We've agreed to supply servo motors to a builder of machine tools, and I'd like you to design the big one, for their horizontal feed axes. It's a synchronous servo motor that drives the axis at 38 N m continuous and up to 3,000 rpm, with 110 N m in bursts for acceleration. Their drive sits in a separate cabinet with a 300 V DC link. It needs the rotor's angle within the turn at power-up, and it should read the motor's data from the motor itself. The axes are horizontal, so no holding brake. We'd build about 2,000 a year. Price sits in the upper middle: they pay for uptime, but they do compare offers.

The machine side is fixed: a 130 j6 pilot 4 mm high, four M12 bolts on a 215 mm circle, and a 32 k6 x 60 mm shaft with a 10 x 8 x 45 key and an M10 centre thread. Their hub seats on the shaft's shoulder, level with the mounting face, and loads the middle of the shaft end with up to 2,500 N sideways. Behind the face we have 580 mm of length and a 225 mm square centred on the shaft, lifting points included. Only the connectors may stand out further, to 175 mm from the shaft's centre. Their M40 power plug comes in from the rear; the M23 twelve-contact feedback plug may come from the side.

It lives in coolant mist and chips in a 40 °C shop, so IP65 with plugs fitted, and nobody will clean or grease anything between overhauls. Bearings should last 20,000 hours at an average of 2,000 rpm. Fitters crane it in, so keep it under 70 kg, and the shaft end has to arrive undamaged.

# The design

## What the axis asks for

- Power: 38 N m at 3,000 rpm is 38 × 314 = 11.9 kW.
- Front bearing: 2,500 N acts 53.5 mm ahead of its middle, with the rear bearing 417 mm behind. That gives 2,500 × 470.5 / 417 = 2,820 N, plus about 90 N of rotor weight.
- Heat: everything lost inside must leave through a closed skin and the mounting flange, in 40 °C air.

## Getting 38 N m without a fan

| Option | At the brief's limits | Verdict |
|---|---|---|
| Smaller motor with 3:1 gearing | 12.7 N m, but 9,000 rpm at the motor; adds backlash and a lubricated gear stage | loses |
| 160 mm stack with a blower | air-gap shear doubles to 15 kPa; the blower draws in mist and needs cleaning | loses |
| 320 mm stack with rare-earth magnets | more torque per amp, or a shorter motor; length is available and the magnet material is dear | loses on expected price, not costed |
| 320 mm stack with ferrite magnets, direct drive | 38 / (2π × 0.05² × 0.32) = 7.6 kPa | chosen |

The rotor is 100 mm across in a 101.4 mm bore, a nominal gap of 0.7 mm. Six poles and 36 slots give a cogging period of 10°. Eight magnet rows are therefore staggered in four steps of 2.5°, two rows to a step.

The magnets are about 10 mm thick in the middle and 8 mm at the edges, because thin ferrite edges give little flux when hot and resist the peak current poorly. At 3,000 rpm an 80 g magnet pulls outward with 0.08 × 0.0445 × 314² = 350 N. Six in a row put 6 × 350 / 2π = 335 N into a 40 × 0.3 mm section of bandage, or 28 MPa.

I estimate 0.81 N m/A with hot magnets, so 38 N m takes 47 A.

## A housing that is also the radiator

An extrusion gives a 191 mm body with grooves along all four faces. On the upper face the outer two on each side are only 4 mm deep, because at full depth they would lay the lifting eyes' shanks open for 11.5 of 20 mm. That costs 52 of the profile's 1,080 mm of outline, or 5%, and at most 4 K at full speed. Open corner channels let the mounting bolts in from behind, the upper two once the lifting eyes are unscrewed. An 18 mm M12 cap head clears the channel by 1.9 mm; a standard 24 mm washer does not fit. A narrow 20 mm one does and must go under each head; the tightening torque that the cast aluminium bears has yet to be worked out. A casting 417 mm long would need draft along its ribs and bore.

The stator is shrunk in, 165.1 mm in a 165 mm bore. Aluminium outgrows steel here by 0.0019 mm/K, so the grip is gone after 0.1 / 0.0019 = 53 K, at about 73 °C. The motor runs hotter than that. Three 6 mm pins in closed pockets of the stack therefore hold it as well. A radial pin can push only sideways, so at 110 N m the upper and lower ones carry 110 / (2 × 0.081) = 680 N each, and the third, at the side, carries the stator's 275 N of weight. Because that support is off centre, it adds up to 140 N to each of the other two.

## Shaft and bearings

The weakest place at the output is the inner end of the keyway, where a 27 mm circle is left. Bending is 2,500 × 22.5 N mm, or 29 MPa; peak torque adds 28 MPa of shear. Together that is 57 MPa. A keyway's notch factor of up to 3 makes it 171 MPa, under the 230 MPa or so that C45 endures once size and surface are allowed for.

The front bearing, 40 × 90 × 23, is fixed, so heat moves the encoder end and leaves the output in place. The rear one, 30 × 72 × 19, floats against a wave spring. An O-ring in its aluminium seat centres the outer ring when the seat has grown.

With a rating of about 41 kN, the front bearing's basic life is (41 / 2.91)³ = 2,800 million turns: 23,300 h at 2,000 rpm.

| Drive element | Needed | Available |
|---|---|---|
| Motor, continuous | 38 N m | 38 N m by estimate |
| Motor, peak | 110 N m | 110 N m at about 140 A, up to about 2,500 rpm |
| Reducer | none | 1:1 |
| Holding brake | none | none fitted |
| Flange screws | 110 / 0.096 = 1,150 N in all | 4 × 15,000 × 0.1 = 6,000 N by friction under four M8 of grade 8.8 |

## Knowing the angle

A bought optical encoder is absolute within one turn. It sits in a taper in the shaft. A thin spring-steel frame stops its body from turning, yet lets it follow the shaft's growth. A small board behind it guards the supply with a diode and holds the motor's data in a memory chip.

## Pieces and processes at 2,000 a year

| Pieces | Material | Process and what it asks |
|---|---|---|
| Housing | aluminium 6063-T6 | extruded, sawn; stator bore and spigot seats finished in one set-up |
| Flange and rear shields, encoder housing | aluminium A356 | gravity die cast; 1 to 1.5 mm stock on machined surfaces, drafted walls |
| Elbow, its cover, encoder lid | aluminium A380 | die cast; only joint faces, fits and screw holes machined |
| Connector base | aluminium 6061-T6 | milled from plate |
| Stator and rotor sheets, 640 each | electrical steel M400-50A | stamped in progressive dies |
| Shaft | steel C45 | turned, keyways milled, seal track hardened, seats ground |
| Balance discs | aluminium 6061-T6 | turned, drilled for putty |
| Bearing retainer | steel S235 | laser cut, tapped |
| Torque support | stainless spring steel 301 | laser cut, flat |
| Rating plate | PET | die cut |
| Base and cover gaskets | FKM | die cut |
| Shaft cap | LDPE | injection moulded |
| Feedback board | FR4 | etched, assembled |

Bearings, seals, magnets, encoder, sockets, eyes, springs and screws are bought. Winding wire and slot insulation come by the length. The phase separators come die cut from the slot liners' class H laminate, good for 180 °C: the winding may reach 147 °C, and plain PET film is good for about 130 °C.

## Leads and sealing

Three 6 mm² phase leads pass from the rear winding head through a window in the housing, then loop once inside the elbow to the rear-facing socket. The loop lets the contacts be crimped outside and latched in afterwards. A straight socket on the side would save the elbow, but would point the plug sideways.

An earth lead runs from the socket to a bare seat on the housing. Dry screws on serrated washers bond the connector parts across their gaskets. Two thermistor leads share the power socket. Ten feedback wires run from the M23 socket to the board, and eight go on to the encoder.

O-rings seal both shields and the encoder housing; a lip seal runs on the shaft. Seal, boss and screw heads inside the pilot stay at least 1 mm behind the shaft's shoulder, so the hub seats there.

## Assembly and service

1. Wind and impregnate the stator. Heat the housing, drop the stator in and drive the pins while it is hot.
2. Press the balance discs and rotor packs onto the shaft, bond the magnets, band and balance.
3. Fit bearings and flange shield to the rotor, then guide it into the stator on a fixture, because the magnets pull sideways.
4. Add the rear shield, shaft seal, encoder, board and encoder housing.
5. Fit the connector, close its cover, test, and push the caps on.

Three screws open the encoder lid and two open the elbow. Bearings are changed at overhaul, with the rotor withdrawn forwards.

## Check against the brief

| Target | Verdict |
|---|---|
| 38 N m continuous, 3,000 rpm, 40 °C | to be tested; estimated winding 116 °C at standstill, 147 °C at full speed |
| 110 N m peak | to be tested; fades above about 2,500 rpm |
| 300 V link | to be tested; 38 N m at 3,000 rpm needs an estimated 185 V of 212 V between lines |
| Machine face and shaft | met: pilot 130.00 × 4 mm and shaft 32.01 × 60 mm, within j6 and k6; four holes on 215 mm, 10 × 8 × 45 key, M10 thread; the upper two bolts go in with the lifting eyes off, so the manual must have a sling round the housing carry the motor until all four are tight |
| 2,500 N on the shaft | met, 57 × 3 = 171 MPa at peak torque, of about 230 MPa |
| 20,000 h at 2,000 rpm | met by basic rating, 23,300 h; only 15,500 h at a steady 3,000 rpm; grease life in the hot bearings to be worked out with its maker, and the grease to be tested |
| 580 mm length | met, 521 mm |
| 225 mm square | met; the eyes reach 100.5 mm sideways and at most 102.5 mm upwards, of 112.5 mm |
| Connector within 175 mm | met, 158 mm |
| Under 70 kg | met; design mass 59 kg, 63 kg when the pieces are added up |
| IP65 | to be tested |
| Angle and data | angle missed at full load and speed: the housing may reach 124 °C, and the encoder is rated 115 °C; data to be tested: the memory is on the board, but their drive has yet to read it |
| Plugs | met: M40 from the rear, M23 from the free side; facing the M40 plug it would have about 50 mm, too little for a straight plug, while here its socket ends 62 mm from the shaft's centre and leaves 175 - 62 = 113 mm for plug and cable |
| No cleaning or greasing | to be tested: no fan, and bearings greased for life, but chips can settle between the ribs, so the winding's temperature must be measured with the grooves full |
| Shaft end protected | to be tested: a push-on cap leaves 6 mm of room ahead of the tip and ends 5 mm short of the shoulder; a drop test in the packing must show that it stays on and takes the knocks |
| 2,000 a year | processes suit it |
| Price | not costed; parts and processes must be priced and set against rival offers before release |

Weak spots:

- The stator's shrink fit is loose at full load, and the pins take over. At 680 + 140 = 820 N a pin sees only 29 MPa of shear, but wear in the pockets under reversing torque has to be tested hot.
- The lifting eyes sit in solid metal but are pulled across their shanks, so they need a proof load.
- At full speed the housing may reach 124 °C, above the encoder's 115 °C rating, so the encoder's own temperature must be measured. It must give way to a type rated well above 124 °C, perhaps a resolver if their drive reads one. That type, its seat on the shaft, its torque support and its wiring have still to be worked out; the model doesn't have them, and its release waits for them. The M23 socket and the board's plugs and chips are rated only 125 °C and must be measured too.
- A housing that hot burns at a touch. A hot-surface sign sits beside the rating plate, and the manual, still to be written, must tell the machine builder to keep the motor out of reach, which he has yet to agree to.

design.py (build123d, millimetres) builds the pieces and their assembly, and ends with product, the parts list, where each made piece names the folder of its shop programs. Its other words: bodies: what moves as one, the first standing still; joins: how the copies of a body hold; joints: a tree, each at 0 in the pose drawn; loose: taken away before the rest moves; cables: drawn only; order: each copy with the way it comes from, and how far; show: about six seconds of the product at work; stands: false if it is held, hung or bolted down; mounted: what a wall, door or bench holds; bends: pressed aside as the other moves; part_of: the larger machine; in_place: wound, tied or threaded where it sits; yearly: how many are made in a year; spec: the ratings, loads, sizes and flows of such a product; drives: what moves each axis. Part 1 of 3:

FILE: design.py
"""Synchronous servo motor, frame 112, long stack: 38 N m, 3000 rpm, six poles, no brake.

Coaxial pieces are built along z, from the flange face (z = 0) to the rear; +x is the power connector's side, +y is up.
"""
import math

from build123d import *


FLANGE, FLANGE_T, FLANGE_CORNER = 192, 17, 19
MOUNT_PCD, MOUNT_HOLE, FLANGE_BREAK = 215, 14, 0.6
PILOT_D, PILOT_H = 130, 4
END_D, END_L = 32.01, 60
KEY_W, KEY_H, KEY_L, KEY_Z = 10, 8, 45, -30
KEYWAY_DEPTH, KEY_TIGHT = 5, 0.03  # P9
END_THREAD, END_THREAD_L, CENTRE_D = 10, 22, 12.4  # DIN 332 centre thread

# ---- Housing
BODY, BODY_END = 191, 434
RIB_OUT, CHANNEL_R, RIB_TIP_R, GROOVE_R = 64.5, 13, 1, 2
GROOVES = [(36, 41.5, 91.5), (47, 52.5, 86), (55.5, 61.5, 84)]  # from, to, floor
EYE_ROOF = 91.5  # no groove of the upper side goes deeper: 3 of metal stay over the threads of the lifting eyes
TIE_X, TIE_Y, TIE_D, TIE_L = 78.5, 55, 8, 25
TIES = [(sx * TIE_X, sy * TIE_Y) for sx, sy in ((1, 1), (-1, 1), (-1, -1), (1, -1))]
TIE_THREAD_L, TIE_CBORE_D, TIE_CBORE_H = 20, 15, 9
DOWEL_X, DOWEL_Y, DOWEL_D, DOWEL_L, DOWEL_IN = 78, -44, 3, 10, 6  # on each end of the housing, as seen from that end
DOWEL_TIGHT, DOWEL_LOOSE = 2.99, 3.3  # its holes in the housing and in a shield
FRONT_DOWEL, REAR_DOWEL = (DOWEL_X, -DOWEL_Y), (DOWEL_X, DOWEL_Y)
EXTRUDED_BORE, STATOR_BORE, HEAD_ROOM_D = 160, 165, 169.7
STOP_D, STOP_L, STATOR_LEAD_ANGLE = 162, 1.5, 30  # the shoulder on which the stack stops, and the cone that leads it in
PIN_D, PIN_L, PIN_TIGHT, PIN_X = 5, 14, 4.97, -1  # under the connector base; it runs in the stack's notch and clocks it
LOCK_D, LOCK_L, LOCK_TIGHT, LOCK_Z, LOCK_ANGLES = 6, 16, 5.97, 117, (90, 180, 270)  # flush pins that lock the stack, tight in the hot housing too; the upper one is under the rating plate
SEAT_D, SPIGOT_D, SPIGOT_L, SPIGOT_IN_R = 170, 169.92, 9, 79
FRONT_SEAT_L, REAR_SEAT_L = 10, 35
EYE_Y, EYE_THREAD, EYE_SHANK, EYE_THREAD_L, EYE_SPOT_D = 84.5, 8, 20, 22, 21
EYES = [(1, 76, -14), (-1, 318, 56)]  # side, place along the housing, turn of the ring
PLATE_L, PLATE_W, PLATE_T, PLATE_Z = 74, 31, 0.25, 94
SIGN_D, SIGN_Z = 57.7, 170  # hot-surface sign: the circle through its corners, and its place along the housing

# ---- Fits, seals and castings
LEAD = 1  # lead-in chamfer of seats and spigots
CORD, GLAND_W, GLAND_DEPTH, GLAND_AT = 2, 2.65, 1.5, 2  # O-ring grooves, ISO 3601
RING_LEAD = (0.75, 2)  # across and along: the 20 degree mouth of a bore that takes an O-ring, ISO 3601
GASKET_T, GASKET_FITTED = 1, 0.8
STOCK, DRAFT, ROOT_R = 1.5, 2, 1.5  # gravity die castings
DIE_STOCK, DIE_DRAFT, DIE_ROOT_R = 0.5, 1, 0.6  # pressure die castings and mouldings
PITCH = {3: 0.5, 4: 0.7, 5: 0.8, 8: 1.25, 10: 1.5}
TAP_DRILL = {3: 2.5, 4: 3.3, 5: 4.2, 8: 6.8, 10: 8.5}
CLEARANCE = {3: 3.4, 4: 4.5, 5: 5.5, 8: 9}
SERRATED = {3: (3.2, 6, 0.4), 4: (4.3, 8, 0.5), 5: (5.3, 10, 0.6)}  # DIN 6798 A: bore, outside, thickness

# ---- Front bearing, fixed
SEAL_D, SEAL_W, SEAL_Z, SEAL_STOP_D = 55, 7, 1, 46  # seal, boss, ribs and screws lie SEAL_Z or more behind the shaft's shoulder, so that a hub seats on it
TRACK_D, TRACK_LEAD = 39.85, (1.55, 3.6)  # DIN 3760: 40 h11, which the bearing passes untouched, and the cone that opens the lip
FRONT_BEARING, FRONT_BEARING_Z = (40, 90, 23), 12  # 6308
FRONT_BEARING_END = FRONT_BEARING_Z + FRONT_BEARING[2]
FRONT_HUB_R, FRONT_HUB_END = 57, FRONT_BEARING_END - 0.2  # the outer ring stands proud, so that the retainer clamps it
CLIP_ROOM_D, CLIP_ROOM_Z = 78, 9.5
RECESS_R, RECESS_Z, POCKET_Z, SHIELD_RIBS, SHIELD_RIB_W = (34, 59), 4.5, 10, 8, 6
RETAINER_D, RETAINER_BORE, RETAINER_T, RETAINER_PCD, RETAINER_SCREW = 116, 78, 4.76, 102, 5
RETAINER_SPOT_D, RETAINER_SPOT_Z, WASHER_T = 11, 7, 1
FRONT_CLIP, REAR_CLIP = (37.5, 1.75, 1.85), (28.6, 1.5, 1.6)  # DIN 471: groove, ring, groove width

# ---- Rear shield and floating bearing
REAR_R, REAR_RIM_Z, LUG_R, LUG_PAD = 93.5, 443, 10, 1.2
NECK_R, NECK_END, GUSSETS, GUSSET_W = 66, 460, 24, 4.2
REAR_WALL, REAR_BOSS_R, REAR_BORE, SCREW_BOSS_R = 6, 43, 52, 6
REAR_BEARING, REAR_BEARING_Z = (30, 72, 19), 431  # 6306
REAR_SEAT_D, SPRING_SEAT_Z = 72.02, 453
CREEP_GROOVE_D, CREEP_GROOVE_Z = 75.4, 439  # a greased O-ring centres the outer ring in the hot seat and keeps it from creeping
WAVE_D, WAVE_BORE, WAVE_T, WAVES, WAVE_PRELOAD = 71, 62, 0.76, 4, 0.2

# ---- Stator: 36 slots, single-layer winding in three planes
SHEET, SHEETS, STACK_Z = 0.5, 640, 74
STACK_L = SHEET * SHEETS
STACK_END = STACK_Z + STACK_L
# The stack is shrunk in at 180 C, 0.1 tight. From 75 C the aluminium outgrows that, by 0.09 at 124 C, which costs the winding 5 K.
STATOR_D, AIR_BORE, SLOTS = 165.1, 101.4, 36
STATOR_NOTCH, LOCK_NOTCH, LOCK_TURN = (5.2, 80.5), (5.98, 79), 40  # width and floor of each; the sheets at the lock pins are turned by four slots
TOOTH_W, SLOT_MOUTH, SLOT_LIP_R, SLOT_TOP_R, SLOT_FLOOR_R, SLOT_CORNER = 3.6, 2.5, 51.5, 52.3, 70.5, 1
LINER_T, WEDGE_T, WEDGE_LAP = 0.25, 0.35, 3
POLES, COIL_SPAN, TIER_GAP, TIER_H, HEAD_R = 6, 50, 2.5, (10, 10, 6.5), (70.7, 80)
SEPARATOR_R, TONGUE_ANGLE = (51.5, 80.5), 22
PHASES = {"U": 30, "V": -10, "W": 10}  # middle of each phase's first coil

# ---- Rotor
ROTOR_D, BANDAGE_T, CORE_D, CORE_BORE, CORE_SEAT_D = 100, 0.3, 79, 50, 50.04
ROWS, MAGNET_EDGE, MAGNET_GAP, GLUE = 8, 8, 2.4, 0.05
ROW_L = STACK_L / ROWS
STAGGER_STEPS = 4  # of two rows each
STAGGER = 360 / math.lcm(SLOTS, POLES) / STAGGER_STEPS
POLE_RIB, CORE_HOLE_D, CORE_HOLE_PCD = (2, 1.5), 7, 64.5
CORE_KEY, CORE_KEYWAY_DEPTH, NOTCH_W, NOTCH_R = (8, 7, STACK_L - 4), 4, 8.15, 28.3
CORE_KEY_TURNS = (0, 180)  # two keys, opposite each other, keep the rotor in balance
NOTCHES = [turn + rib + (k + 0.5) * STAGGER for turn in CORE_KEY_TURNS for k, rib in enumerate((30, 90))]  # each pair, and the pack turned over, gives a step of the stagger
DISC_D, DISC_BORE, DISC_T, DISC_HOLES, DISC_HOLE_D, DISC_PCD = 94, 49.95, 8, 12, 11, 78
FRONT_JOURNAL, REAR_JOURNAL, COLLAR_D = 40.01, 30.01, 55
REAR_SHOULDER_D, TAIL_D, TAIL_Z, SHAFT_END = 38, 24, 455, 466
SHAFT_LEAD, GROUND_LEAD = 0.8, (0.3, 1.2)  # chamfers, and the ground lead-in tapers of the inner seats
TAPER_D, TAPER_L, TAPER_SLOPE, TAPER_SCREW, TAPER_THREAD_L = 9.25, 8, 0.1, 4, 20  # encoder taper 1:10

# ---- Feedback
CAN_TURN, CAN_R, CAN_END, CAN_FOOT_R, CAN_FOOT_T = -11, 39.5, 505.5, 60, 6.5
CAN_SCREW_PCD, CAN_LUG_PCD, CAN_LUG_R, CAN_LUGS = 104, 88, 4.8, 3
CAN_SEAT_D, CAN_SPIGOT_D, CAN_SPIGOT_L = 70, 69.95, 8
PRY_W, PRY_H, PRY_R, PRY_ANGLE = 10, 1.5, 36.5, 20  # two notches under the lid's rim, for a screwdriver
PAD_X, PAD_W, PAD_END, PAD_RELIEF, FEEDBACK_Z, PAD_HOLE, FEEDBACK_PITCH = 43, 28, 495, 0.5, 481, 18, 21
LID_RIM_T, LID_LUG_T, LID_R, LID_END, LID_SLOPE, LID_RIBS, LID_WALL = 4, 6, 33, 521, 10, 18, 2.5
SUPPORT_T, SUPPORT_PCD, ENCODER_PCD = 0.38, 59, 36
FLEXURE_Y, FLEXURE_W, BRACE_W, SUPPORT_HUB_R, SUPPORT_TAB_W = 16, 0.8, 3, (8, 12), 8
ENCODER_D, ENCODER_L, ENCODER_BOSS, BOARD_PCD = 50, 24, 5, 40
ENCODER_Z = NECK_END + CAN_SPIGOT_L + SUPPORT_T
BOARD_D, BOARD_W, BOARD_T, HEADER_X = 52, 40, 1.6, 13
BOARD_Z = ENCODER_Z + ENCODER_L + ENCODER_BOSS

# ---- Power connector; base, elbow and socket are built with z out of the housing and x toward the rear
BASE_Z, BASE, BASE_T, FOOT, FOOT_T, FOOT_SCREW = 390, 75, 9, 70, 5.5, 30
BASE_SCREWS, BASE_CBORE = [(x, y) for x in (-12, 12) for y in (-28, 28)], (8.5, 5)
FOOT_SCREWS = [(x, y) for x in (-FOOT_SCREW, FOOT_SCREW) for y in (-FOOT_SCREW, FOOT_SCREW)]
OPENING, WINDOW, OPENING_W, OPENING_R = (-22, 29), (5, 32), 42, 7
EARTH_X, EARTH_THREAD_L, EARTH_SPOT_D, EARTH_SPOT_H = -12, 8, 12.7, 0.3  # the spot-face is masked for painting
LUG_T, LUG_REACH, LUG_H = 1, 10, 12
ELBOW_L, ELBOW_W, ELBOW_H, ELBOW_WALL = 48, 58, 51, 3.5
SPLIT_ANGLE, SPLIT_H, SPLIT_L = 42, 31, 68  # lean of the cover's face, its height over the middle of the foot, its length
COVER_W, COVER_RIM, COVER_SCREW_Y, HOOD_W, HOOD_H = 59, 7.5, 24.5, 39, 21
COVER_THREAD_L, SOCKET_THREAD_L = 6.5, 6
THROAT_W, THROAT_D, NECK_H, SLIDE_L = 39, 29, 45, 40
SOCKET, SOCKET_X, SOCKET_H, SOCKET_PLATE_T, SOCKET_FLANGE_T, SOCKET_PITCH = 47, 35, 27.5, 4, 4, 39
BARREL_D, BARREL_L, INSERT_D = 40, 21, 26  # M40 power socket
POWER_PINS = {"U": (-6, -5.5), "V": (6, -5.5), "W": (6, 5.5), "PE": (-6, 5.5)}
SENSOR_PINS = [(0, -10), (0, 10)]
CAP_D, CAP_TIP, CAP_MOUTH, CAP_ROUND, CAP_WALL = 38, -67.5, -5, 10, 1.5
CAP_RIB = [(-61.5, 15.7, 1.25, 1.6), (-39, 15.9, 1.75, 1), (-31, 17.1, 0.7, 0.7)]  # sections: z, radius of the tip, height, width; 0.3 to 0.1 tight over 20


def polar(radius, angle):
    return radius * math.cos(math.radians(angle)), radius * math.sin(math.radians(angle))


def circle_of(pcd, count, start=0):
    return [polar(pcd / 2, start + 360 * k / count) for k in range(count)]


def lean(height, angle=DRAFT):
    """How far a drafted wall moves over this height."""
    return height * math.tan(math.radians(angle))


def half_section(points, plane=Plane.XZ):
    """A face through (radius, z) points, to be revolved; a third number rounds that corner."""
    with BuildSketch() as face:
        Polygon(*[p[:2] for p in points], align=None)
        for p in points:
            if len(p) == 3:
                fillet(face.vertices().sort_by_distance((*p[:2], 0))[0], p[2])
    return plane * face.sketch


def gland(diameter, face, way):
    """Profile points of the O-ring groove in a spigot that leaves a face along way, from the face outward."""
    r, floor = diameter / 2, round(diameter) / 2 - GLAND_DEPTH
    a, b = face + way * GLAND_AT, face + way * (GLAND_AT + GLAND_W)
    return [(r, a), (floor, a), (floor, b), (r, b)]


def spigot_cut(diameter, face, length, way):
    """What the lathe takes off round a spigot: shoulder, O-ring groove, lead-in and end face."""
    r, end, far = diameter / 2, face + way * length, 140
    return [(far, face), (r, face), *gland(diameter, face, way), (r, end - way * LEAD), (r - LEAD / 2, end), (r - 9, end), (r - 9, end + way * 4), (far, end + way * 4)]


def mouth(diameter, face, way):
    """Profile points of an O-ring's lead-in to a bore that runs from a face along way."""
    return [(diameter / 2 + RING_LEAD[0], face), (diameter / 2, face + way * RING_LEAD[1])]


def tapped(size, length):
    """A blind tapped hole below z = 0: the thread, and the drilled hole under it."""
    r, depth = TAP_DRILL[size] / 2, length + 2 * PITCH[size]
    with BuildPart() as hole:
        revolve(half_section([(0, 0), (size / 2, 0), (size / 2, -length), (r, -length), (r, -depth), (0, -depth - lean(r, 20))]), Axis.Z)
    return hole.part


def drilled(diameter, depth):
    with BuildPart() as hole:
        revolve(half_section([(0, 0), (diameter / 2, 0), (diameter / 2, -depth), (0, -depth - lean(diameter / 2, 20))]), Axis.Z)
    return hole.part


def facing(z, way):
    """The plane at z whose normal points along way, with its origin on the axis."""
    return Plane((0, 0, z), (1, 0, 0), (0, 0, way))


BAND = Plane((BODY / 2, 0, BASE_Z), (0, 0, 1), (1, 0, 0))  # the flat band under the power connector
BASE_PLANE = BAND.offset(GASKET_FITTED)
ELBOW_PLANE = BASE_PLANE.offset(BASE_T + GASKET_FITTED)
SPLIT = Plane((0, 0, SPLIT_H), (math.cos(math.radians(SPLIT_ANGLE)), 0, math.sin(math.radians(SPLIT_ANGLE))),
              (-math.sin(math.radians(SPLIT_ANGLE)), 0, math.cos(math.radians(SPLIT_ANGLE))))  # on the elbow
SOCKET_FACE = Plane((SOCKET_X, 0, SOCKET_H), (0, 0, -1), (1, 0, 0))  # on the elbow
PAD_FACE = Plane((PAD_X, 0, FEEDBACK_Z), (0, 0, 1), (1, 0, 0))  # on the encoder housing


def square_of(pitch):
    return [(x * pitch / 2, y * pitch / 2) for x, y in ((1, 1), (-1, 1), (-1, -1), (1, -1))]


def lock_plane(angle):
    return Plane((*polar(BODY / 2, angle), LOCK_Z), (0, 0, 1), (*polar(1, angle), 0))


def eye_plane(side, z):
    return Plane((side * RIB_OUT, EYE_Y, z), (0, 0, 1), (side, 0, 0))


# ================================================================ Housing and shields
def housing_section():
    """The extruded profile: a flat band and six ribs on each side, and a bolt channel at each corner."""
    with BuildSketch() as section:
        Rectangle(BODY, 2 * RIB_OUT)
        Rectangle(2 * RIB_OUT, BODY)
        fillet(section.vertices().sort_by_distance((0, 0, 0))[:4], CHANNEL_R)
        for start, end, floor in GROOVES:
            for turn in (0, 90, 180, 270):
                bottom = max(floor, EYE_ROOF) if turn == 90 else floor
                with Locations(*[Rot(Z=turn) * Pos(bottom, y) for y in ((start + end) / 2, -(start + end) / 2)]):
                    RectangleRounded(20, end - start, GROOVE_R, align=(Align.MIN, Align.CENTER), mode=Mode.SUBTRACT)
        fillet([v for v in section.vertices() if max(abs(v.X), abs(v.Y)) > BODY / 2 - 0.01], RIB_TIP_R)
        Circle(EXTRUDED_BORE / 2, mode=Mode.SUBTRACT)
    return section.sketch


STATOR_MOUTH = BODY_END - REAR_SEAT_L - (SEAT_D - STATOR_BORE) / 2 / lean(1, STATOR_LEAD_ANGLE)


def make_housing():
    seat, room, stop = SEAT_D / 2, HEAD_ROOM_D / 2, STOP_D / 2
    with BuildPart() as housing:
        extrude(Plane.XY.offset(FLANGE_T) * housing_section(), BODY_END - FLANGE_T)
        # Spigot seats, room round the winding heads, and the stator bore between its stop and its lead-in
        revolve(half_section([(0, FLANGE_T), *mouth(SEAT_D, FLANGE_T, 1), (seat, FLANGE_T + FRONT_SEAT_L), (room, FLANGE_T + FRONT_SEAT_L),
                              (room, STACK_Z - STOP_L), (stop, STACK_Z - STOP_L), (stop, STACK_Z), (STATOR_BORE / 2, STACK_Z), (STATOR_BORE / 2, STATOR_MOUTH),
                              (seat, BODY_END - REAR_SEAT_L), *mouth(SEAT_D, BODY_END, -1)[::-1], (0, BODY_END)]), Axis.Z, mode=Mode.SUBTRACT)
        # Shield screws and dowels in both ends
        for z, way in ((FLANGE_T, -1), (BODY_END, 1)):
            with Locations(facing(z, way)):
                with Locations(*TIES):
                    add(tapped(TIE_D, TIE_THREAD_L), mode=Mode.SUBTRACT)
                with Locations((DOWEL_X, DOWEL_Y)):
                    add(drilled(DOWEL_TIGHT, DOWEL_IN + 1), mode=Mode.SUBTRACT)
        # Window for the leads, screws of the connector base, stator pin, earth screw on its bare seat
        with BuildSketch(BAND):
            with Locations((sum(WINDOW) / 2, 0)):
                RectangleRounded(WINDOW[1] - WINDOW[0], OPENING_W, OPENING_R)
        extrude(amount=-18, mode=Mode.SUBTRACT)
        with Locations(BAND):
            with Locations(*BASE_SCREWS):
                add(tapped(4, 9), mode=Mode.SUBTRACT)
            with Locations((PIN_X, 0)):
                Hole(PIN_TIGHT / 2, PIN_L + 2)
            with Locations((EARTH_X, 0, -EARTH_SPOT_H)):
                add(tapped(5, EARTH_THREAD_L), mode=Mode.SUBTRACT)
        with BuildSketch(BAND):
            with Locations((EARTH_X, LUG_REACH / 2)):
                SlotCenterToCenter(LUG_REACH, EARTH_SPOT_D, rotation=90)
        extrude(amount=-EARTH_SPOT_H, mode=Mode.SUBTRACT)
        with Locations(*map(lock_plane, LOCK_ANGLES)):
            Hole(LOCK_TIGHT / 2, LOCK_L)
        # The eye bolts are screwed sideways into the solid metal under the upper side's shallow grooves
        for side, z, _ in EYES:
            with Locations(eye_plane(side, z)):
                add(tapped(EYE_THREAD, EYE_THREAD_L), mode=Mode.SUBTRACT)
                Cylinder(EYE_SPOT_D / 2, 5, align=(Align.CENTER, Align.CENTER, Align.MIN), mode=Mode.SUBTRACT)
    return housing.part


def drafted(plane, sketch, height, angle=DRAFT):
    """A sketch raised from a plane, with draft."""
    with BuildPart() as body:
        extrude(sketch, height, taper=angle)
    return plane * body.part


def inside_corners(part):
    """The edges at which two faces meet in a sharp, hollow corner."""
    sides = {}
    for face in part.faces():
        for edge in face.edges():
            sides.setdefault(edge, []).append(face.normal_at(edge @ 0.5))
    return [edge for edge, normals in sides.items() if normals[0].cross(normals[-1]).dot(edge % 0.5) < -0.2]


def spokes(plane, radii, count, start, width, height):
    """Radial ribs that stand on a plane between two radii."""
    with BuildSketch() as ribs:
        with PolarLocations(sum(radii) / 2, count, start):
            Rectangle(radii[1] - radii[0], width)
    return drafted(plane, ribs.sketch, height)


def flange_outline():
    """The plate on the die's parting."""
    with BuildSketch() as plate:
        Rectangle(FLANGE + 2 * lean(STOCK), FLANGE + 2 * lean(STOCK))
        chamfer(plate.vertices(), FLANGE_CORNER)
        fillet(plate.vertices(), 4)
    return plate.sketch


def flange_shield_casting():
    """As it leaves the die, which parts at the back of the plate."""
    front, back, nose, hub = -STOCK, FLANGE_T + STOCK, -PILOT_H - STOCK, FRONT_HUB_END + STOCK
    pilot, spigot, lip = PILOT_D / 2 + STOCK, SPIGOT_D / 2 + STOCK, FLANGE_T + SPIGOT_L + STOCK
    bore, seat, floor = SEAL_STOP_D / 2 - STOCK, FRONT_BEARING[1] / 2 - STOCK, FRONT_BEARING_Z + STOCK
    with BuildPart() as casting:
        add(drafted(facing(back, -1), flange_outline(), back - front))
        revolve(half_section([(0, nose), (pilot, nose), (pilot + lean(front - nose), front), (spigot, back), (spigot + lean(lip - back), back), (spigot, lip),
                              (FRONT_HUB_R + lean(hub - lip), lip), (FRONT_HUB_R, hub), (0, hub)]), Axis.Z)
        # Ribbed recess inside the pilot, ribbed pocket behind it and the cored hub
        (inner, outer), boss = RECESS_R, SEAL_Z - STOCK
        revolve(half_section([(0, nose), (0, boss), (inner, boss), (inner + lean(RECESS_Z - boss), RECESS_Z, 2), (outer - lean(RECESS_Z - nose), RECESS_Z, 2), (outer, nose)]), Axis.Z, mode=Mode.SUBTRACT)
        revolve(half_section([(FRONT_HUB_R + lean(hub - lip), lip), (FRONT_HUB_R + lean(hub - POCKET_Z), POCKET_Z, 3), (SPIGOT_IN_R - lean(lip - POCKET_Z), POCKET_Z, 3), (SPIGOT_IN_R, lip)]), Axis.Z, mode=Mode.SUBTRACT)
        add(spokes(facing(RECESS_Z + 1, -1), (inner - 1, outer + 1), SHIELD_RIBS, 180 / SHIELD_RIBS, SHIELD_RIB_W, RECESS_Z - SEAL_Z + 0.5))
        add(spokes(facing(POCKET_Z - 1, 1), (FRONT_HUB_R - 1, SPIGOT_IN_R + 1), SHIELD_RIBS, 0, SHIELD_RIB_W, 14))
        revolve(half_section([(0, nose), (bore, nose), (bore - lean(floor - nose), floor), (seat - lean(hub - floor), floor, 2), (seat, hub), (0, hub)]), Axis.Z, mode=Mode.SUBTRACT)
        fillet(inside_corners(casting.part), ROOT_R)
    return casting.part


def flange_back(shield):
    """The outline of the plate's back face."""
    return shield.faces().filter_by(Plane.XY).filter_by_position(Axis.Z, FLANGE_T - 0.1, FLANGE_T + 0.1).sort_by(SortBy.AREA)[-1].outer_wire()


def make_flange_shield():
    pilot, boss, seal, seat = PILOT_D / 2, RECESS_R[0] + 2, SEAL_D / 2, FRONT_BEARING[1] / 2
    with BuildPart() as shield:
        add(flange_shield_casting())
        # Mounting face and pilot; back face and spigot
        revolve(half_section([(0, -10), (140, -10), (140, 0), (pilot, 0), (pilot, LEAD - PILOT_H), (pilot - LEAD, -PILOT_H), (0, -PILOT_H)]), Axis.Z, mode=Mode.SUBTRACT)
        revolve(half_section(spigot_cut(SPIGOT_D, FLANGE_T, SPIGOT_L, 1)), Axis.Z, mode=Mode.SUBTRACT)
        # Face of the seal's boss, seal seat, room for the circlip, bearing seat and the hub's end
        revolve(half_section([(0, -PILOT_H), (boss, -PILOT_H), (boss, SEAL_Z), (seal + LEAD / 2, SEAL_Z), (seal, SEAL_Z + LEAD), (seal, SEAL_Z + SEAL_W), (SEAL_STOP_D / 2, SEAL_Z + SEAL_W),
                              (SEAL_STOP_D / 2, CLIP_ROOM_Z), (CLIP_ROOM_D / 2, CLIP_ROOM_Z), (CLIP_ROOM_D / 2, FRONT_BEARING_Z), (seat, FRONT_BEARING_Z), (seat, FRONT_HUB_END - LEAD), (seat + LEAD, FRONT_HUB_END),
                              (SPIGOT_IN_R, FRONT_HUB_END), (SPIGOT_IN_R, 40), (0, 40)]), Axis.Z, mode=Mode.SUBTRACT)
        chamfer(flange_back(shield.part).edges(), FLANGE_BREAK)
        with Locations((0, 0, FLANGE_T)):
            with PolarLocations(MOUNT_PCD / 2, 4, 45):
                CounterSinkHole(MOUNT_HOLE / 2, MOUNT_HOLE / 2 + FLANGE_BREAK, counter_sink_angle=90)
        with Locations(facing(0, -1)):
            with Locations(*TIES):
                CounterBoreHole(CLEARANCE[TIE_D] / 2, TIE_CBORE_D / 2, TIE_CBORE_H)
        with Locations(facing(0, -1)):  # retainer screws
            with PolarLocations(RETAINER_PCD / 2, 4, 45):
                CounterBoreHole(CLEARANCE[RETAINER_SCREW] / 2, RETAINER_SPOT_D / 2, RETAINER_SPOT_Z)
        with Locations((*FRONT_DOWEL, FLANGE_T)):
            add(drilled(DOWEL_LOOSE, DOWEL_L - DOWEL_IN + 1), mode=Mode.SUBTRACT)
    return shield.part


def rear_shield_casting():
    """As it leaves the die, which parts at the face that lies on the housing."""
    face, lip, back, nose = BODY_END - STOCK, BODY_END - SPIGOT_L - STOCK, NECK_END + STOCK, NECK_END + CAN_SPIGOT_L + STOCK
    spigot, pilot, seat, bore = SPIGOT_D / 2 + STOCK, CAN_SPIGOT_D / 2 + STOCK, REAR_SEAT_D / 2 - STOCK, REAR_BORE / 2 - STOCK
    web, floor, roof = REAR_RIM_Z - REAR_WALL, SPRING_SEAT_Z - STOCK, NECK_END - REAR_WALL
    neck = NECK_R - REAR_WALL
    with BuildPart() as gussets:
        add(spokes(facing(REAR_RIM_Z - 1, 1), (NECK_R - 2, REAR_R + 1), GUSSETS, 0, GUSSET_W, NECK_END - REAR_RIM_Z + 1))
        revolve(half_section([(0, web), (REAR_R - 1, web), (REAR_R - 1, REAR_RIM_Z), (NECK_R, NECK_END - 0.5), (0, NECK_END - 0.5)]), Axis.Z, mode=Mode.INTERSECT)
    with BuildPart() as casting:
        revolve(half_section([(bore - lean(nose - floor), floor), (seat - lean(floor - lip), floor, 2), (seat, lip), (REAR_BOSS_R - 1, lip), (REAR_BOSS_R - 1 + lean(roof - lip), roof, 3),
                              (neck - lean(roof - web), roof, 3), (neck, web, 3), (SPIGOT_IN_R - lean(web - lip), web, 3), (SPIGOT_IN_R, lip), (spigot, lip), (spigot + lean(face - lip), face),
                              (REAR_R, face), (REAR_R - lean(REAR_RIM_Z - face), REAR_RIM_Z), (NECK_R + lean(back - REAR_RIM_Z), REAR_RIM_Z, 1.5), (NECK_R, back),
                              (pilot + lean(nose - back), back), (pilot, nose), (bore, nose)]), Axis.Z)
        add(gussets.part)
        # Ribs round the bearing boss, and bosses for the encoder housing's screws
        add(spokes(facing(roof + 1, -1), (REAR_BOSS_R - 2, neck + 1), 4, -CAN_TURN, SHIELD_RIB_W, 16))
        add(spokes(facing(roof + 1, -1), (REAR_BOSS_R - 2, neck + 1), 4, 45 - CAN_TURN, 2 * SCREW_BOSS_R, 9))
        fillet(inside_corners(casting.part), ROOT_R)
        with BuildSketch(Plane.XY.offset(face)):
            with Locations(*TIES):
                Circle(LUG_R)
        extrude(amount=REAR_RIM_Z + LUG_PAD - face, taper=DRAFT)
    return casting.part


def make_rear_shield():
    seat, lip, nose = REAR_SEAT_D / 2, BODY_END - SPIGOT_L, NECK_END + CAN_SPIGOT_L
    with BuildPart() as shield:
        add(rear_shield_casting())
        revolve(half_section(spigot_cut(SPIGOT_D, BODY_END, SPIGOT_L, -1)), Axis.Z, mode=Mode.SUBTRACT)
        revolve(half_section(spigot_cut(CAN_SPIGOT_D, NECK_END, CAN_SPIGOT_L, 1)), Axis.Z, mode=Mode.SUBTRACT)
        # Floating bearing seat
        revolve(half_section([(0, lip - 5), (NECK_R, lip - 5), (NECK_R, lip), (seat + LEAD, lip), (seat, lip + LEAD), (seat, SPRING_SEAT_Z), (REAR_BORE / 2, SPRING_SEAT_Z),
                              (REAR_BORE / 2, nose), (CAN_R, nose), (CAN_R, nose + 5), (0, nose + 5)]), Axis.Z, mode=Mode.SUBTRACT)
        with Locations((0, 0, CREEP_GROOVE_Z)):
            Cylinder(CREEP_GROOVE_D / 2, GLAND_W, mode=Mode.SUBTRACT)
        with Locations(*[(x, y, REAR_RIM_Z + LUG_PAD) for x, y in TIES]):
            CounterBoreHole(CLEARANCE[TIE_D] / 2, TIE_CBORE_D / 2, LUG_PAD)
        with Locations(*[(x, y, NECK_END) for x, y in circle_of(CAN_SCREW_PCD, 4, 45 + CAN_TURN)]):
            add(tapped(4, 9), mode=Mode.SUBTRACT)
        with Locations(*[(x, y, nose) for x, y in circle_of(SUPPORT_PCD, 2, 90 + CAN_TURN)]):
            add(tapped(3, 7), mode=Mode.SUBTRACT)
        with Locations(Pos(*REAR_DOWEL, BODY_END) * Rot(X=180)):
            add(drilled(DOWEL_LOOSE, DOWEL_L - DOWEL_IN + 1), mode=Mode.SUBTRACT)
    return shield.part


def make_bearing_retainer():
    with BuildPart() as retainer:
        with BuildSketch():
            Circle(RETAINER_D / 2)
            Circle(RETAINER_BORE / 2, mode=Mode.SUBTRACT)
            with PolarLocations(RETAINER_PCD / 2, 4, 45):
                Circle(RETAINER_SCREW / 2, mode=Mode.SUBTRACT)
        extrude(amount=RETAINER_T)
    return retainer.part


def make_hot_sign():
    with BuildPart() as sign:
        with BuildSketch() as triangle:
            Polygon(*circle_of(SIGN_D, 3, 90), align=None)
            fillet(triangle.vertices(), 2)
        extrude(amount=PLATE_T)
    return sign.part


def make_rating_plate():
    with BuildPart() as plate:
        with BuildSketch():
            RectangleRounded(PLATE_L, PLATE_W, 2)
        extrude(amount=PLATE_T)
    return plate.part


# ================================================================ Stator
def slot_side(x, inset=0.0):
    """Half the slot's width at x along its middle, between teeth of even width."""
    half = math.pi / SLOTS
    return x * math.tan(half) - (TOOTH_W / 2 + inset) / math.cos(half)


def both_sides(points):
    """An outline from its points on the +y side."""
    return [(p[0], -p[1], *p[2:]) for p in points] + points[::-1]


def slot_outline():
    return both_sides([(AIR_BORE / 2 - 1, SLOT_MOUTH / 2), (SLOT_LIP_R, SLOT_MOUTH / 2), (SLOT_TOP_R, slot_side(SLOT_TOP_R)), (SLOT_FLOOR_R, slot_side(SLOT_FLOOR_R), SLOT_CORNER)])


def slot_room(top, inset):
    """The slot from top to its floor, less a lining of that thickness."""
    floor = SLOT_FLOOR_R - inset
    return half_section(both_sides([(top, slot_side(top, inset)), (floor, slot_side(floor, inset), SLOT_CORNER - inset)]), Plane.XY)


def make_stator_lamination():
    slot = half_section(slot_outline(), Plane.XY)
    with BuildPart() as lamination:
        with BuildSketch():
            Circle(STATOR_D / 2)
            Circle(AIR_BORE / 2, mode=Mode.SUBTRACT)
            with PolarLocations(0, SLOTS, 180 / SLOTS):
                add(slot, mode=Mode.SUBTRACT)
            with Locations((STATOR_NOTCH[1], 0)):  # notch for the stator pin
                Rectangle(5, STATOR_NOTCH[0], align=(Align.MIN, Align.CENTER), mode=Mode.SUBTRACT)
            with PolarLocations(LOCK_NOTCH[1], 4, LOCK_TURN):  # notches for the lock pins
                Rectangle(5, LOCK_NOTCH[0], align=(Align.MIN, Align.CENTER), mode=Mode.SUBTRACT)
        extrude(amount=SHEET)
    return lamination.part


COPPER_R, WEDGE_END = SLOT_TOP_R + 0.2, SLOT_TOP_R + WEDGE_LAP
WEDGE_INSIDE = [(r, slot_side(r, LINER_T + WEDGE_T)) for r in (COPPER_R, WEDGE_END)]


def tier_start(tier):
    """From the stack's end to the near face of that plane of end turns."""
    return TIER_GAP + sum(TIER_H[:tier]) + tier * LINER_T


def make_slot_liner(tier):
    """It lines the slot up to the tooth tips, and sleeves its coil's side on past the end turns of the other phases."""
    length = STACK_L + 2 * tier_start(tier)
    with BuildPart() as liner:
        extrude(slot_room(SLOT_TOP_R, 0), length)
        extrude(slot_room(SLOT_TOP_R - 1, LINER_T), length, mode=Mode.SUBTRACT)
    return liner.part


def make_slot_wedge():
    """A creased channel under the tooth tips; its legs lap the liner on the inside."""
    back = SLOT_LIP_R + 0.05
    outside = [(back, SLOT_MOUTH / 2), *[(r, slot_side(r, LINER_T)) for r in (SLOT_TOP_R, WEDGE_END)]]
    with BuildPart() as wedge:
        extrude(half_section(both_sides([*outside, *WEDGE_INSIDE[::-1], (back + WEDGE_T, SLOT_MOUTH / 2 - 0.1)]), Plane.XY), STACK_L + 2 * TIER_GAP)
    return wedge.part


def make_coil(tier):
    """The two inner planes of end turns bend out over the yoke; the outer one is pressed flat."""
    inner, outer = HEAD_R if tier < 2 else (WEDGE_END, HEAD_R[0] - 0.5)
    floor, reach, height = SLOT_FLOOR_R - LINER_T, tier_start(tier), TIER_H[tier]
    side = half_section(both_sides([*WEDGE_INSIDE, (WEDGE_END, slot_side(WEDGE_END, LINER_T)), (floor, slot_side(floor, LINER_T), SLOT_CORNER - LINER_T)]), Plane.XY)
    leg = half_section(both_sides([(COPPER_R + 0.5, slot_side(COPPER_R, -0.8), 2), (outer - 1.5, slot_side(SLOT_FLOOR_R, -0.3), 3)]), Plane.XY)
    with BuildPart() as head:
        revolve(half_section([(inner, 0, 3), (outer, 0, 3), (outer, height, 3), (inner, height, 3)], Plane.XZ.rotated((0, 0, -COIL_SPAN / 2))), Axis.Z, COIL_SPAN)
        with BuildSketch():
            with PolarLocations(0, 2, -COIL_SPAN / 2, 2 * COIL_SPAN):
                add(leg)
        extrude(amount=height)
    with BuildPart() as coil:
        with BuildSketch(Plane.XY.offset(-reach)):
            with PolarLocations(0, 2, -COIL_SPAN / 2, 2 * COIL_SPAN):
                add(side)
        extrude(amount=STACK_L + 2 * reach)
        with Locations((0, 0, -reach - height), (0, 0, STACK_L + reach)):
            add(head.part)
    return coil.part


def make_ring(bore, outside, height):
    with BuildPart() as ring:
        with BuildSketch():
            Circle(outside / 2)
            Circle(bore / 2, mode=Mode.SUBTRACT)
        extrude(amount=height)
    return ring.part


def make_phase_separator():
    """A ring between two planes of end turns. Its tongues cover the legs of the inner plane, which the outer ones cross; the lined sides of those pass between the tongues."""
    tip, rim = SEPARATOR_R
    with BuildPart() as separator:
        with BuildSketch():
            Circle(rim)
            Circle(HEAD_R[0], mode=Mode.SUBTRACT)
            with PolarLocations(0, POLES):
                Polygon(*both_sides([polar(tip, TONGUE_ANGLE / 2), polar(HEAD_R[0] + 3, TONGUE_ANGLE / 2)]), align=None)
            Circle(tip, mode=Mode.SUBTRACT)
        extrude(amount=LINER_T)
    return separator.part


def make_bead(diameter, length):
    """A sleeved thermistor or star point, along z about its middle."""
    with BuildPart() as bead:
        Cylinder(diameter / 2, length)
        fillet(bead.edges().filter_by(GeomType.CIRCLE), diameter / 4)
    return bead.part


# ================================================================ Rotor
COLLAR_END = STACK_Z - DISC_T
CORE_SEAT_END = STACK_END + DISC_T + 2
REAR_CLIP_Z = REAR_BEARING_Z + REAR_BEARING[2]
KEYWAYS = [(KEY_W, KEY_L, KEY_Z, END_D, KEYWAY_DEPTH, 0),  # width, length, middle, seat, depth, turn from underneath
           *[(CORE_KEY[0], CORE_KEY[2], STACK_Z + STACK_L / 2, CORE_SEAT_D, CORE_KEYWAY_DEPTH, turn) for turn in CORE_KEY_TURNS]]
CLIP_GROOVES = [(FRONT_CLIP, FRONT_BEARING_Z - FRONT_CLIP[2]), (REAR_CLIP, REAR_CLIP_Z)]


def shaft_steps():
    """(diameter, from, to) along the shaft."""
    return [(END_D, -END_L, 0), (TRACK_D, 0, FRONT_BEARING_Z), (FRONT_JOURNAL, FRONT_BEARING_Z, FRONT_BEARING_END), (COLLAR_D, FRONT_BEARING_END, COLLAR_END),
            (CORE_SEAT_D, COLLAR_END, CORE_SEAT_END), (REAR_SHOULDER_D, CORE_SEAT_END, REAR_BEARING_Z), (REAR_JOURNAL, REAR_BEARING_Z, TAIL_Z), (TAIL_D, TAIL_Z, SHAFT_END)]


def step_outline(d, start, end):
    """Every step but the collar has a lead-in at the end over which its parts are fitted."""
    r, (across, along) = d / 2, {TRACK_D: TRACK_LEAD, FRONT_JOURNAL: GROUND_LEAD, CORE_SEAT_D: GROUND_LEAD}.get(d, (SHAFT_LEAD, SHAFT_LEAD))
    if d == COLLAR_D:
        return [(r, start), (r, end)]
    return [(r - across, start), (r, start + along), (r, end)] if start < COLLAR_END else [(r, start), (r, end - along), (r - across, end)]


def shaft_outline():
    return [p for step in shaft_steps() for p in step_outline(*step)]


def make_shaft():
    taper = TAPER_D / 2 - TAPER_L * TAPER_SLOPE / 2
    with BuildPart() as shaft:
        revolve(half_section([(0, -END_L), *shaft_outline(), (0, SHAFT_END)]), Axis.Z)
        for (groove, _, width), z in CLIP_GROOVES:
            revolve(half_section([(groove / 2, z), (25, z), (25, z + width), (groove / 2, z + width)]), Axis.Z, mode=Mode.SUBTRACT)
        for width, length, middle, seat, depth, turn in KEYWAYS:
            with BuildSketch(Plane.XZ.rotated((0, 0, turn)).offset(seat / 2 - depth)):
                with Locations((0, middle)):
                    SlotOverall(length, width - KEY_TIGHT, rotation=90)
            extrude(amount=depth + 1, mode=Mode.SUBTRACT)
        with Locations(facing(-END_L, -1)):
            add(tapped(END_THREAD, END_THREAD_L), mode=Mode.SUBTRACT)
        revolve(half_section([(0, -END_L), (CENTRE_D / 2, -END_L), (0, CENTRE_D / 2 * math.sqrt(3) - END_L)]), Axis.Z, mode=Mode.SUBTRACT)  # 60 degree centre
        with Locations((0, 0, SHAFT_END)):
            add(tapped(TAPER_SCREW, TAPER_THREAD_L), mode=Mode.SUBTRACT)
        revolve(half_section([(0, SHAFT_END), (TAPER_D / 2, SHAFT_END), (taper, SHAFT_END - TAPER_L), (0, SHAFT_END - TAPER_L)]), Axis.Z, mode=Mode.SUBTRACT)
    return shaft.part


def make_rotor_lamination():
    width, height = POLE_RIB
    with BuildPart() as lamination:
        with BuildSketch():
            Circle(CORE_D / 2)
            with PolarLocations(CORE_D / 2, POLES, 180 / POLES):  # ribs that place the magnets
                Rectangle(2 * height, width)
            Circle(CORE_BORE / 2, mode=Mode.SUBTRACT)
            for angle in NOTCHES:
                with Locations(Rot(Z=angle) * Pos(X=NOTCH_R)):
                    RectangleRounded(NOTCH_W, NOTCH_W, 0.4, align=(Align.MAX, Align.CENTER), mode=Mode.SUBTRACT)
            with PolarLocations(CORE_HOLE_PCD / 2, POLES):
                Circle(CORE_HOLE_D / 2, mode=Mode.SUBTRACT)
        extrude(amount=SHEET)
    return lamination.part


def make_magnet():
    """A lightly crowned arc segment; ferrite needs its thickness out to the edges, for flux and against the peak current."""
    inner, crown = CORE_D / 2 + GLUE, ROTOR_D / 2 - BANDAGE_T
    half = 180 / POLES - math.degrees(MAGNET_GAP / CORE_D)
    with BuildPart() as magnet:
        with BuildSketch():
            with BuildLine():
                bed = ThreePointArc(polar(inner, -half), (inner, 0), polar(inner, half))
                back = ThreePointArc(polar(inner + MAGNET_EDGE, -half), (crown, 0), polar(inner + MAGNET_EDGE, half))
                Line(bed @ 0, back @ 0)
                Line(bed @ 1, back @ 1)
            make_face()
        extrude(amount=ROW_L - 2 * GLUE)
    return magnet.part


def make_bandage():
    return make_ring(ROTOR_D - 2 * BANDAGE_T, ROTOR_D, STACK_L)


def make_balance_disc():
    bore, rim = DISC_BORE / 2, DISC_D / 2
    with BuildPart() as disc:
        revolve(half_section([(bore, 0), (rim, 0), (rim, DISC_T - 0.5), (rim - 0.5, DISC_T), (bore + 0.5, DISC_T), (bore, DISC_T - 0.5)]), Axis.Z)
        with PolarLocations(DISC_PCD / 2, DISC_HOLES):  # take the balancing putty
            Hole(DISC_HOLE_D / 2)
    return disc.part


def make_key(width, height, length):
    with BuildPart() as key:
        with BuildSketch():
            SlotOverall(length, width)
        extrude(amount=height)
        chamfer(key.edges().group_by(Axis.Z)[-1], 0.4)
    return key.part


def make_shaft_cap():
    """Transport cap, with a hump over the key on its underside."""
    length, draft = CAP_MOUTH - CAP_TIP, 1
    hump = CAP_MOUTH - KEY_Z + KEY_L / 2 + 1
    with BuildPart() as rib:
        for z, tip, height, width in CAP_RIB:
            with BuildSketch(Plane.XY.offset(z)):
                with Locations((tip, 0)):
                    Rectangle(height, width, align=(Align.MIN, Align.CENTER))
        loft(ruled=True)
    with BuildPart() as cap:
        for wall, mode in ((0, Mode.ADD), (CAP_WALL, Mode.SUBTRACT)):
            r = CAP_D / 2 - wall
            revolve(half_section([(0, CAP_MOUTH), (r, CAP_MOUTH), (r - lean(length - wall, draft), CAP_TIP + wall, CAP_ROUND - wall), (0, CAP_TIP + wall)]), Axis.Z, mode=mode)
            with BuildSketch(mode=Mode.PRIVATE) as channel:
                with Locations((0, END_D / 2 - 2)):
                    RectangleRounded(KEY_W + 2.2 + 2 * (CAP_WALL - wall), 12.2 + 2 * (CAP_WALL - wall), 1.2 + CAP_WALL - wall)
            add(drafted(facing(CAP_MOUTH, -1), channel.sketch, hump + CAP_WALL - wall, draft), mode=mode)
        fillet(inside_corners(cap.part), DIE_ROOT_R)
        with PolarLocations(0, 3, 90):  # three ribs grip the shaft and bow the wall
            add(rib.part)
    return cap.part


# ================================================================ Bearings, rings and seals
def bearing_sizes(bore, outside, width):
    """Radius of the ball circle, radius of a ball, and the radii of the inner and outer lands."""
    middle, ball = (bore + outside) / 4, 0.15 * (outside - bore)
    return middle, ball, middle - 0.6 * ball, middle + 0.6 * ball


def make_inner_ring(bore, outside, width):
    middle, ball, land, _ = bearing_sizes(bore, outside, width)
    with BuildPart() as ring:
        revolve(half_section([(bore / 2, 0, 1), (land, 0), (land, width), (bore / 2, width, 1)]), Axis.Z)
        with Locations((0, 0, width / 2)):
            Torus(middle, ball + 0.03, mode=Mode.SUBTRACT)
    return ring.part


def make_outer_ring(bore, outside, width):
    middle, ball, inner, land = bearing_sizes(bore, outside, width)
    with BuildPart() as ring:
        revolve(half_section([(land, 0), (outside / 2, 0, 1), (outside / 2, width, 1), (land, width), (land, width - 0.5), (inner + 0.05, width - 0.5), (inner + 0.05, width - 2),
                              (land, width - 2), (land, 2), (inner + 0.05, 2), (inner + 0.05, 0.5), (land, 0.5)]), Axis.Z)
        with Locations((0, 0, width / 2)):
            Torus(middle, ball)
    return ring.part


def make_circlip(groove, thickness, _):
    """DIN 471, as it sits in its groove."""
    r = groove / 2
    with BuildPart() as clip:
        with BuildSketch():
            with Locations((-0.9, 0)):
                Circle(r + 3.3)
            with Locations((r + 2.5, 0)):
                RectangleRounded(7, 14, 2)
            Circle(r, mode=Mode.SUBTRACT)
            with Locations((r + 2.5, 0)):
                Rectangle(10, 3, mode=Mode.SUBTRACT)
            with Locations((r + 3, 4.2), (r + 3, -4.2)):
                Circle(1.1, mode=Mode.SUBTRACT)
        extrude(amount=thickness)
    return clip.part


def make_wave_spring():
    rise, steps = SPRING_SEAT_Z - REAR_CLIP_Z + WAVE_PRELOAD - WAVE_T, 12
    with BuildPart() as wave:
        for k in range(steps + 1):
            z = WAVE_T / 2 + rise * (1 - math.cos(2 * math.pi * k / steps)) / 2
            with BuildSketch(Plane.XZ.rotated((0, 0, 360 / WAVES * k / steps))):
                with Locations(((WAVE_D + WAVE_BORE) / 4, z)):
                    Rectangle((WAVE_D - WAVE_BORE) / 2, WAVE_T)
        loft()
    with BuildPart() as spring:
        with PolarLocations(0, WAVES):
            add(wave.part)
    return spring.part


def make_shaft_seal():
    """DIN 3760 A; the lip is drawn into the shaft, on which its garter spring presses it."""
    r, out = TRACK_D / 2, SEAL_D / 2 + 0.02
    with BuildPart() as seal:
        revolve(half_section([(r + 1.5, 0), (out, 0), (out, SEAL_W - 0.7), (out - 0.4, SEAL_W), (out - 1.7, SEAL_W), (out - 1.7, 1.7), (r + 2.6, 1.7), (r + 2.2, 3.5), (r + 3.4, 4.2),
                              (r + 3.4, 5.6), (r + 2, 6.2), (r + 0.8, 6.2), (r - 0.25, 5.1), (r - 0.25, 4.7), (r + 1, 3)]), Axis.Z)
    return seal.part


def make_o_ring(bore):
    with BuildPart() as ring:
        Torus((bore + CORD) / 2, CORD / 2)
    return ring.part


# ================================================================ Feedback
def can_outline(radius, lug):
    """The encoder housing's and the lid's outline, with three screw lugs."""
    with BuildSketch() as outline:
        Circle(radius)
        with PolarLocations(CAN_LUG_PCD / 2 - 5, CAN_LUGS, 60):
            SlotCenterToCenter(10, 2 * lug)
        fillet([v for v in outline.vertices() if abs(math.hypot(v.X, v.Y) - radius) < 0.01 and abs(v.Y) > 0.01], 2)
    return outline.sketch


def encoder_housing_casting():
    """The die parts at the foot; the two cores meet half-way up."""
    foot, top, waist = NECK_END - STOCK, CAN_END + STOCK, (NECK_END + CAN_END) / 2
    bore, shelf = CAN_SEAT_D / 2 - 1, NECK_END + CAN_FOOT_T
    with BuildPart() as casting:
        revolve(half_section([(0, foot), (CAN_FOOT_R, foot), (CAN_FOOT_R - lean(shelf - foot), shelf, 1), (0, shelf)]), Axis.Z)
        extrude(Plane.XY.offset(shelf) * can_outline(CAN_R, CAN_LUG_R), top - shelf, taper=DIE_DRAFT)
        with BuildSketch(Plane.XY.offset(shelf)):
            with Locations((PAD_X + STOCK, 0)):
                RectangleRounded(12, PAD_W + 1, 2, align=(Align.MAX, Align.CENTER))
        extrude(amount=PAD_END - shelf, taper=DIE_DRAFT)
        revolve(half_section([(0, foot), (bore, foot), (bore - lean(waist - foot), waist), (bore, top), (0, top)]), Axis.Z, mode=Mode.SUBTRACT)
        fillet(inside_corners(casting.part), ROOT_R)
    return casting.part

def make_encoder_housing():
    seat, depth, shelf = CAN_SEAT_D / 2, CAN_SPIGOT_L + 1, NECK_END + CAN_FOOT_T
    with BuildPart() as housing:
        add(encoder_housing_casting())
        for z, way in ((NECK_END, 1), (CAN_END, -1)):  # both ends are faced and bored
            revolve(half_section([(0, z - 2 * way), (70, z - 2 * way), (70, z), *mouth(CAN_SEAT_D, z, way), (seat, z + way * depth), (0, z + way * depth)]), Axis.Z, mode=Mode.SUBTRACT)
        with BuildSketch(Plane.XY.offset(CAN_END)):  # notches to prise the lid off
            with PolarLocations(PRY_R, 2, PRY_ANGLE):
                RectangleRounded(PRY_W, PRY_W, 2, align=(Align.MIN, Align.CENTER))
        extrude(amount=-PRY_H, mode=Mode.SUBTRACT)
        with Locations((0, 0, shelf)):
            with PolarLocations(CAN_SCREW_PCD / 2, 4, 45):
                Hole(CLEARANCE[4] / 2, CAN_FOOT_T + 1)
        with Locations(*[(x, y, CAN_END) for x, y in circle_of(CAN_LUG_PCD, CAN_LUGS, 60)]):
            add(tapped(3, 8), mode=Mode.SUBTRACT)
        with Locations((PAD_X, 0, shelf + PAD_RELIEF)):  # the socket's pad is milled flat
            Box(5, 2 * PAD_W, PAD_END - shelf, align=(Align.MIN, Align.CENTER, Align.MIN), mode=Mode.SUBTRACT)
        with Locations(PAD_FACE):
            Hole(PAD_HOLE / 2, 14)
            with Locations(*square_of(FEEDBACK_PITCH)):
                add(tapped(3, 6), mode=Mode.SUBTRACT)
    return housing.part


def encoder_lid_casting():
    """The die parts under the rim."""
    face, rim, lip = CAN_END - DIE_STOCK, CAN_END + LID_RIM_T, CAN_END - CAN_SPIGOT_L - DIE_STOCK
    spigot, top, inside = CAN_SPIGOT_D / 2 + DIE_STOCK, LID_R - lean(LID_END - rim, LID_SLOPE), LID_R - LID_WALL
    shrunk = lean(CAN_END - NECK_END - CAN_FOOT_T, DIE_DRAFT)
    with BuildPart() as ribs:
        add(spokes(facing(rim - 1, 1), (top - 2, LID_R + 3), LID_RIBS, 0, 2.2, LID_END - rim + 1))
        revolve(half_section([(0, rim - 1), (LID_R + 2, rim - 1), (LID_R + 2, rim), (top - 0.5, LID_END - 0.5), (0, LID_END - 0.5)]), Axis.Z, mode=Mode.INTERSECT)
    with BuildPart() as casting:
        extrude(Plane.XY.offset(face) * can_outline(CAN_R - shrunk, CAN_LUG_R - shrunk), rim - face, taper=DRAFT)
        revolve(half_section([(0, lip), (spigot, lip), (spigot + lean(face - lip), face), (LID_R + 2, face), (LID_R + 2, rim), (LID_R, rim, 1), (top, LID_END, 1.5), (0, LID_END)]), Axis.Z)
        add(ribs.part)
        with BuildSketch(Plane.XY.offset(rim)):  # raised seats for the screws
            with PolarLocations(CAN_LUG_PCD / 2, CAN_LUGS, 60):
                Circle(CAN_LUG_R - 1)
        extrude(amount=LID_LUG_T - LID_RIM_T, taper=LID_SLOPE)
        revolve(half_section([(0, lip), (inside, lip), (inside - lean(rim - lip, 3), rim), (top - LID_WALL + 0.5, LID_END - LID_WALL, 2), (0, LID_END - LID_WALL)]), Axis.Z, mode=Mode.SUBTRACT)
    return casting.part


def make_encoder_lid():
    with BuildPart() as lid:
        add(encoder_lid_casting())
        revolve(half_section(spigot_cut(CAN_SPIGOT_D, CAN_END, CAN_SPIGOT_L, -1)), Axis.Z, mode=Mode.SUBTRACT)
        with Locations((0, 0, CAN_END)):
            with PolarLocations(CAN_LUG_PCD / 2, CAN_LUGS, 60):
                Hole(CLEARANCE[3] / 2)
    return lid.part


def make_torque_support():
    """A braced frame of four thin bars: two hang on the rear shield, two carry the encoder. Each pair bends across itself and along the shaft; turning would have to stretch them."""
    x, y = ENCODER_PCD / 2, FLEXURE_Y
    with BuildPart() as support:
        with BuildSketch() as blank:
            Rectangle(2 * x + FLEXURE_W, 2 * y + FLEXURE_W)
            Rectangle(2 * x - FLEXURE_W, 2 * y - FLEXURE_W, mode=Mode.SUBTRACT)
            for side in (1, -1):
                Rectangle(2 * math.hypot(x, y) + FLEXURE_W, BRACE_W, rotation=side * math.degrees(math.atan2(y, x)))
            RectangleRounded(2 * x + FLEXURE_W, 2 * y + FLEXURE_W, 1, mode=Mode.INTERSECT)
            Circle(SUPPORT_HUB_R[1])
            Circle(SUPPORT_HUB_R[0], mode=Mode.SUBTRACT)
            with PolarLocations(x, 2):
                Circle(3.5)
            with PolarLocations(y - 2, 2, 90):
                RectangleRounded(SUPPORT_PCD / 2 - y + 5.5, SUPPORT_TAB_W, 1, align=(Align.MIN, Align.CENTER))
            fillet([v for v in blank.vertices() if (abs(abs(v.X) - x) < FLEXURE_W and 2 < abs(v.Y) < y - 1.5) or (abs(abs(v.Y) - y) < FLEXURE_W and abs(v.X) < x - 1.5)], 0.4)
            with PolarLocations(ENCODER_PCD / 2, 2):
                Circle(CLEARANCE[3] / 2, mode=Mode.SUBTRACT)
            with PolarLocations(SUPPORT_PCD / 2, 2, 90):
                Circle(CLEARANCE[3] / 2, mode=Mode.SUBTRACT)
        extrude(amount=SUPPORT_T)
    return support.part


ENCODER_STANDOFF = 1.5  # the case stands clear of the torque support on two feet
ENCODER_SCREW_Z = SHAFT_END + 13


def make_encoder_case():
    front, back = ENCODER_Z + ENCODER_STANDOFF, ENCODER_Z + ENCODER_L
    with BuildPart() as case:
        revolve(half_section([(7.05, front), (ENCODER_D / 2, front, 1), (ENCODER_D / 2, back, 1), (7.05, back), (7.05, front + 12.05), (12, front + 12.05), (12, front + 9.95), (7.05, front + 9.95)]), Axis.Z)
        for z, pcd, start, height in ((ENCODER_Z, ENCODER_PCD, 0, ENCODER_STANDOFF), (back, BOARD_PCD, 90, ENCODER_BOSS)):
            with BuildSketch(Plane.XY.offset(z)):
                with PolarLocations(pcd / 2, 2, start):
                    Circle(3.5)
            extrude(amount=height)
        for z, way, pcd, start in ((ENCODER_Z, -1, ENCODER_PCD, 0), (BOARD_Z, 1, BOARD_PCD, 90)):
            with Locations(facing(z, way)):
                with PolarLocations(pcd / 2, 2, start):
                    add(tapped(3, 7), mode=Mode.SUBTRACT)
    return case.part


def make_encoder_shaft():
    front, back, length = ENCODER_Z + ENCODER_STANDOFF, ENCODER_Z + ENCODER_L, TAPER_L - 1
    hole = CLEARANCE[TAPER_SCREW] / 2
    with BuildPart() as shaft:
        revolve(half_section([(hole, SHAFT_END - length), (TAPER_D / 2 - length * TAPER_SLOPE / 2, SHAFT_END - length), (TAPER_D / 2, SHAFT_END), (TAPER_D / 2, SHAFT_END + 1.5), (7, SHAFT_END + 1.5),
                              (7, front + 10), (11.9, front + 10), (11.9, front + 12), (7, front + 12), (7, back), (4, back), (4, ENCODER_SCREW_Z), (hole, ENCODER_SCREW_Z)]), Axis.Z)
    return shaft.part


HEADERS = {"J1": (HEADER_X, 5), "J2": (-HEADER_X, 4)}  # place, and pairs of poles at 2 mm pitch: to the socket, to the encoder
PLUG_Z, PLUG_H = 2, 6


def make_feedback_board():
    with BuildPart() as board:
        with BuildSketch():
            Circle(BOARD_D / 2)
            Rectangle(BOARD_W, BOARD_D + 2, mode=Mode.INTERSECT)
            with PolarLocations(BOARD_PCD / 2, 2, 90):
                Circle(1.6, mode=Mode.SUBTRACT)
        extrude(amount=BOARD_T)
    return board.part


def make_header(pairs):
    with BuildPart() as header:
        Box(6, 2 * pairs + 4.1, 5.6, align=(Align.CENTER, Align.CENTER, Align.MIN))
        with Locations((0, 0, PLUG_Z)):
            Box(4.2, 2 * pairs + 1.5, 5, align=(Align.CENTER, Align.CENTER, Align.MIN), mode=Mode.SUBTRACT)
        with Locations((2.5, 0, PLUG_Z)):  # key slot
            Box(1.2, 2 * pairs - 3, 5, align=(Align.CENTER, Align.CENTER, Align.MIN), mode=Mode.SUBTRACT)
    return header.part


def make_plug(pairs):
    with BuildPart() as plug:
        Box(4.22, 2 * pairs + 1.52, PLUG_H, align=(Align.CENTER, Align.CENTER, Align.MIN))
        with Locations((2.3, 0, 0.5)):  # key
            Box(0.8, 2 * pairs - 3.4, PLUG_H - 0.5, align=(Align.CENTER, Align.CENTER, Align.MIN))
    return plug.part


def make_chip(length, width, height):
    """A part soldered flat on the feedback board, with its leads."""
    with BuildPart() as chip:
        Box(length, width, height, align=(Align.CENTER, Align.CENTER, Align.MIN))
    return chip.part


FEEDBACK_PINS = circle_of(11, 9) + circle_of(3.6, 3)  # M23, twelve contacts
FEEDBACK_FLANGE_T, FEEDBACK_BARREL = 2.5, (23, 17)
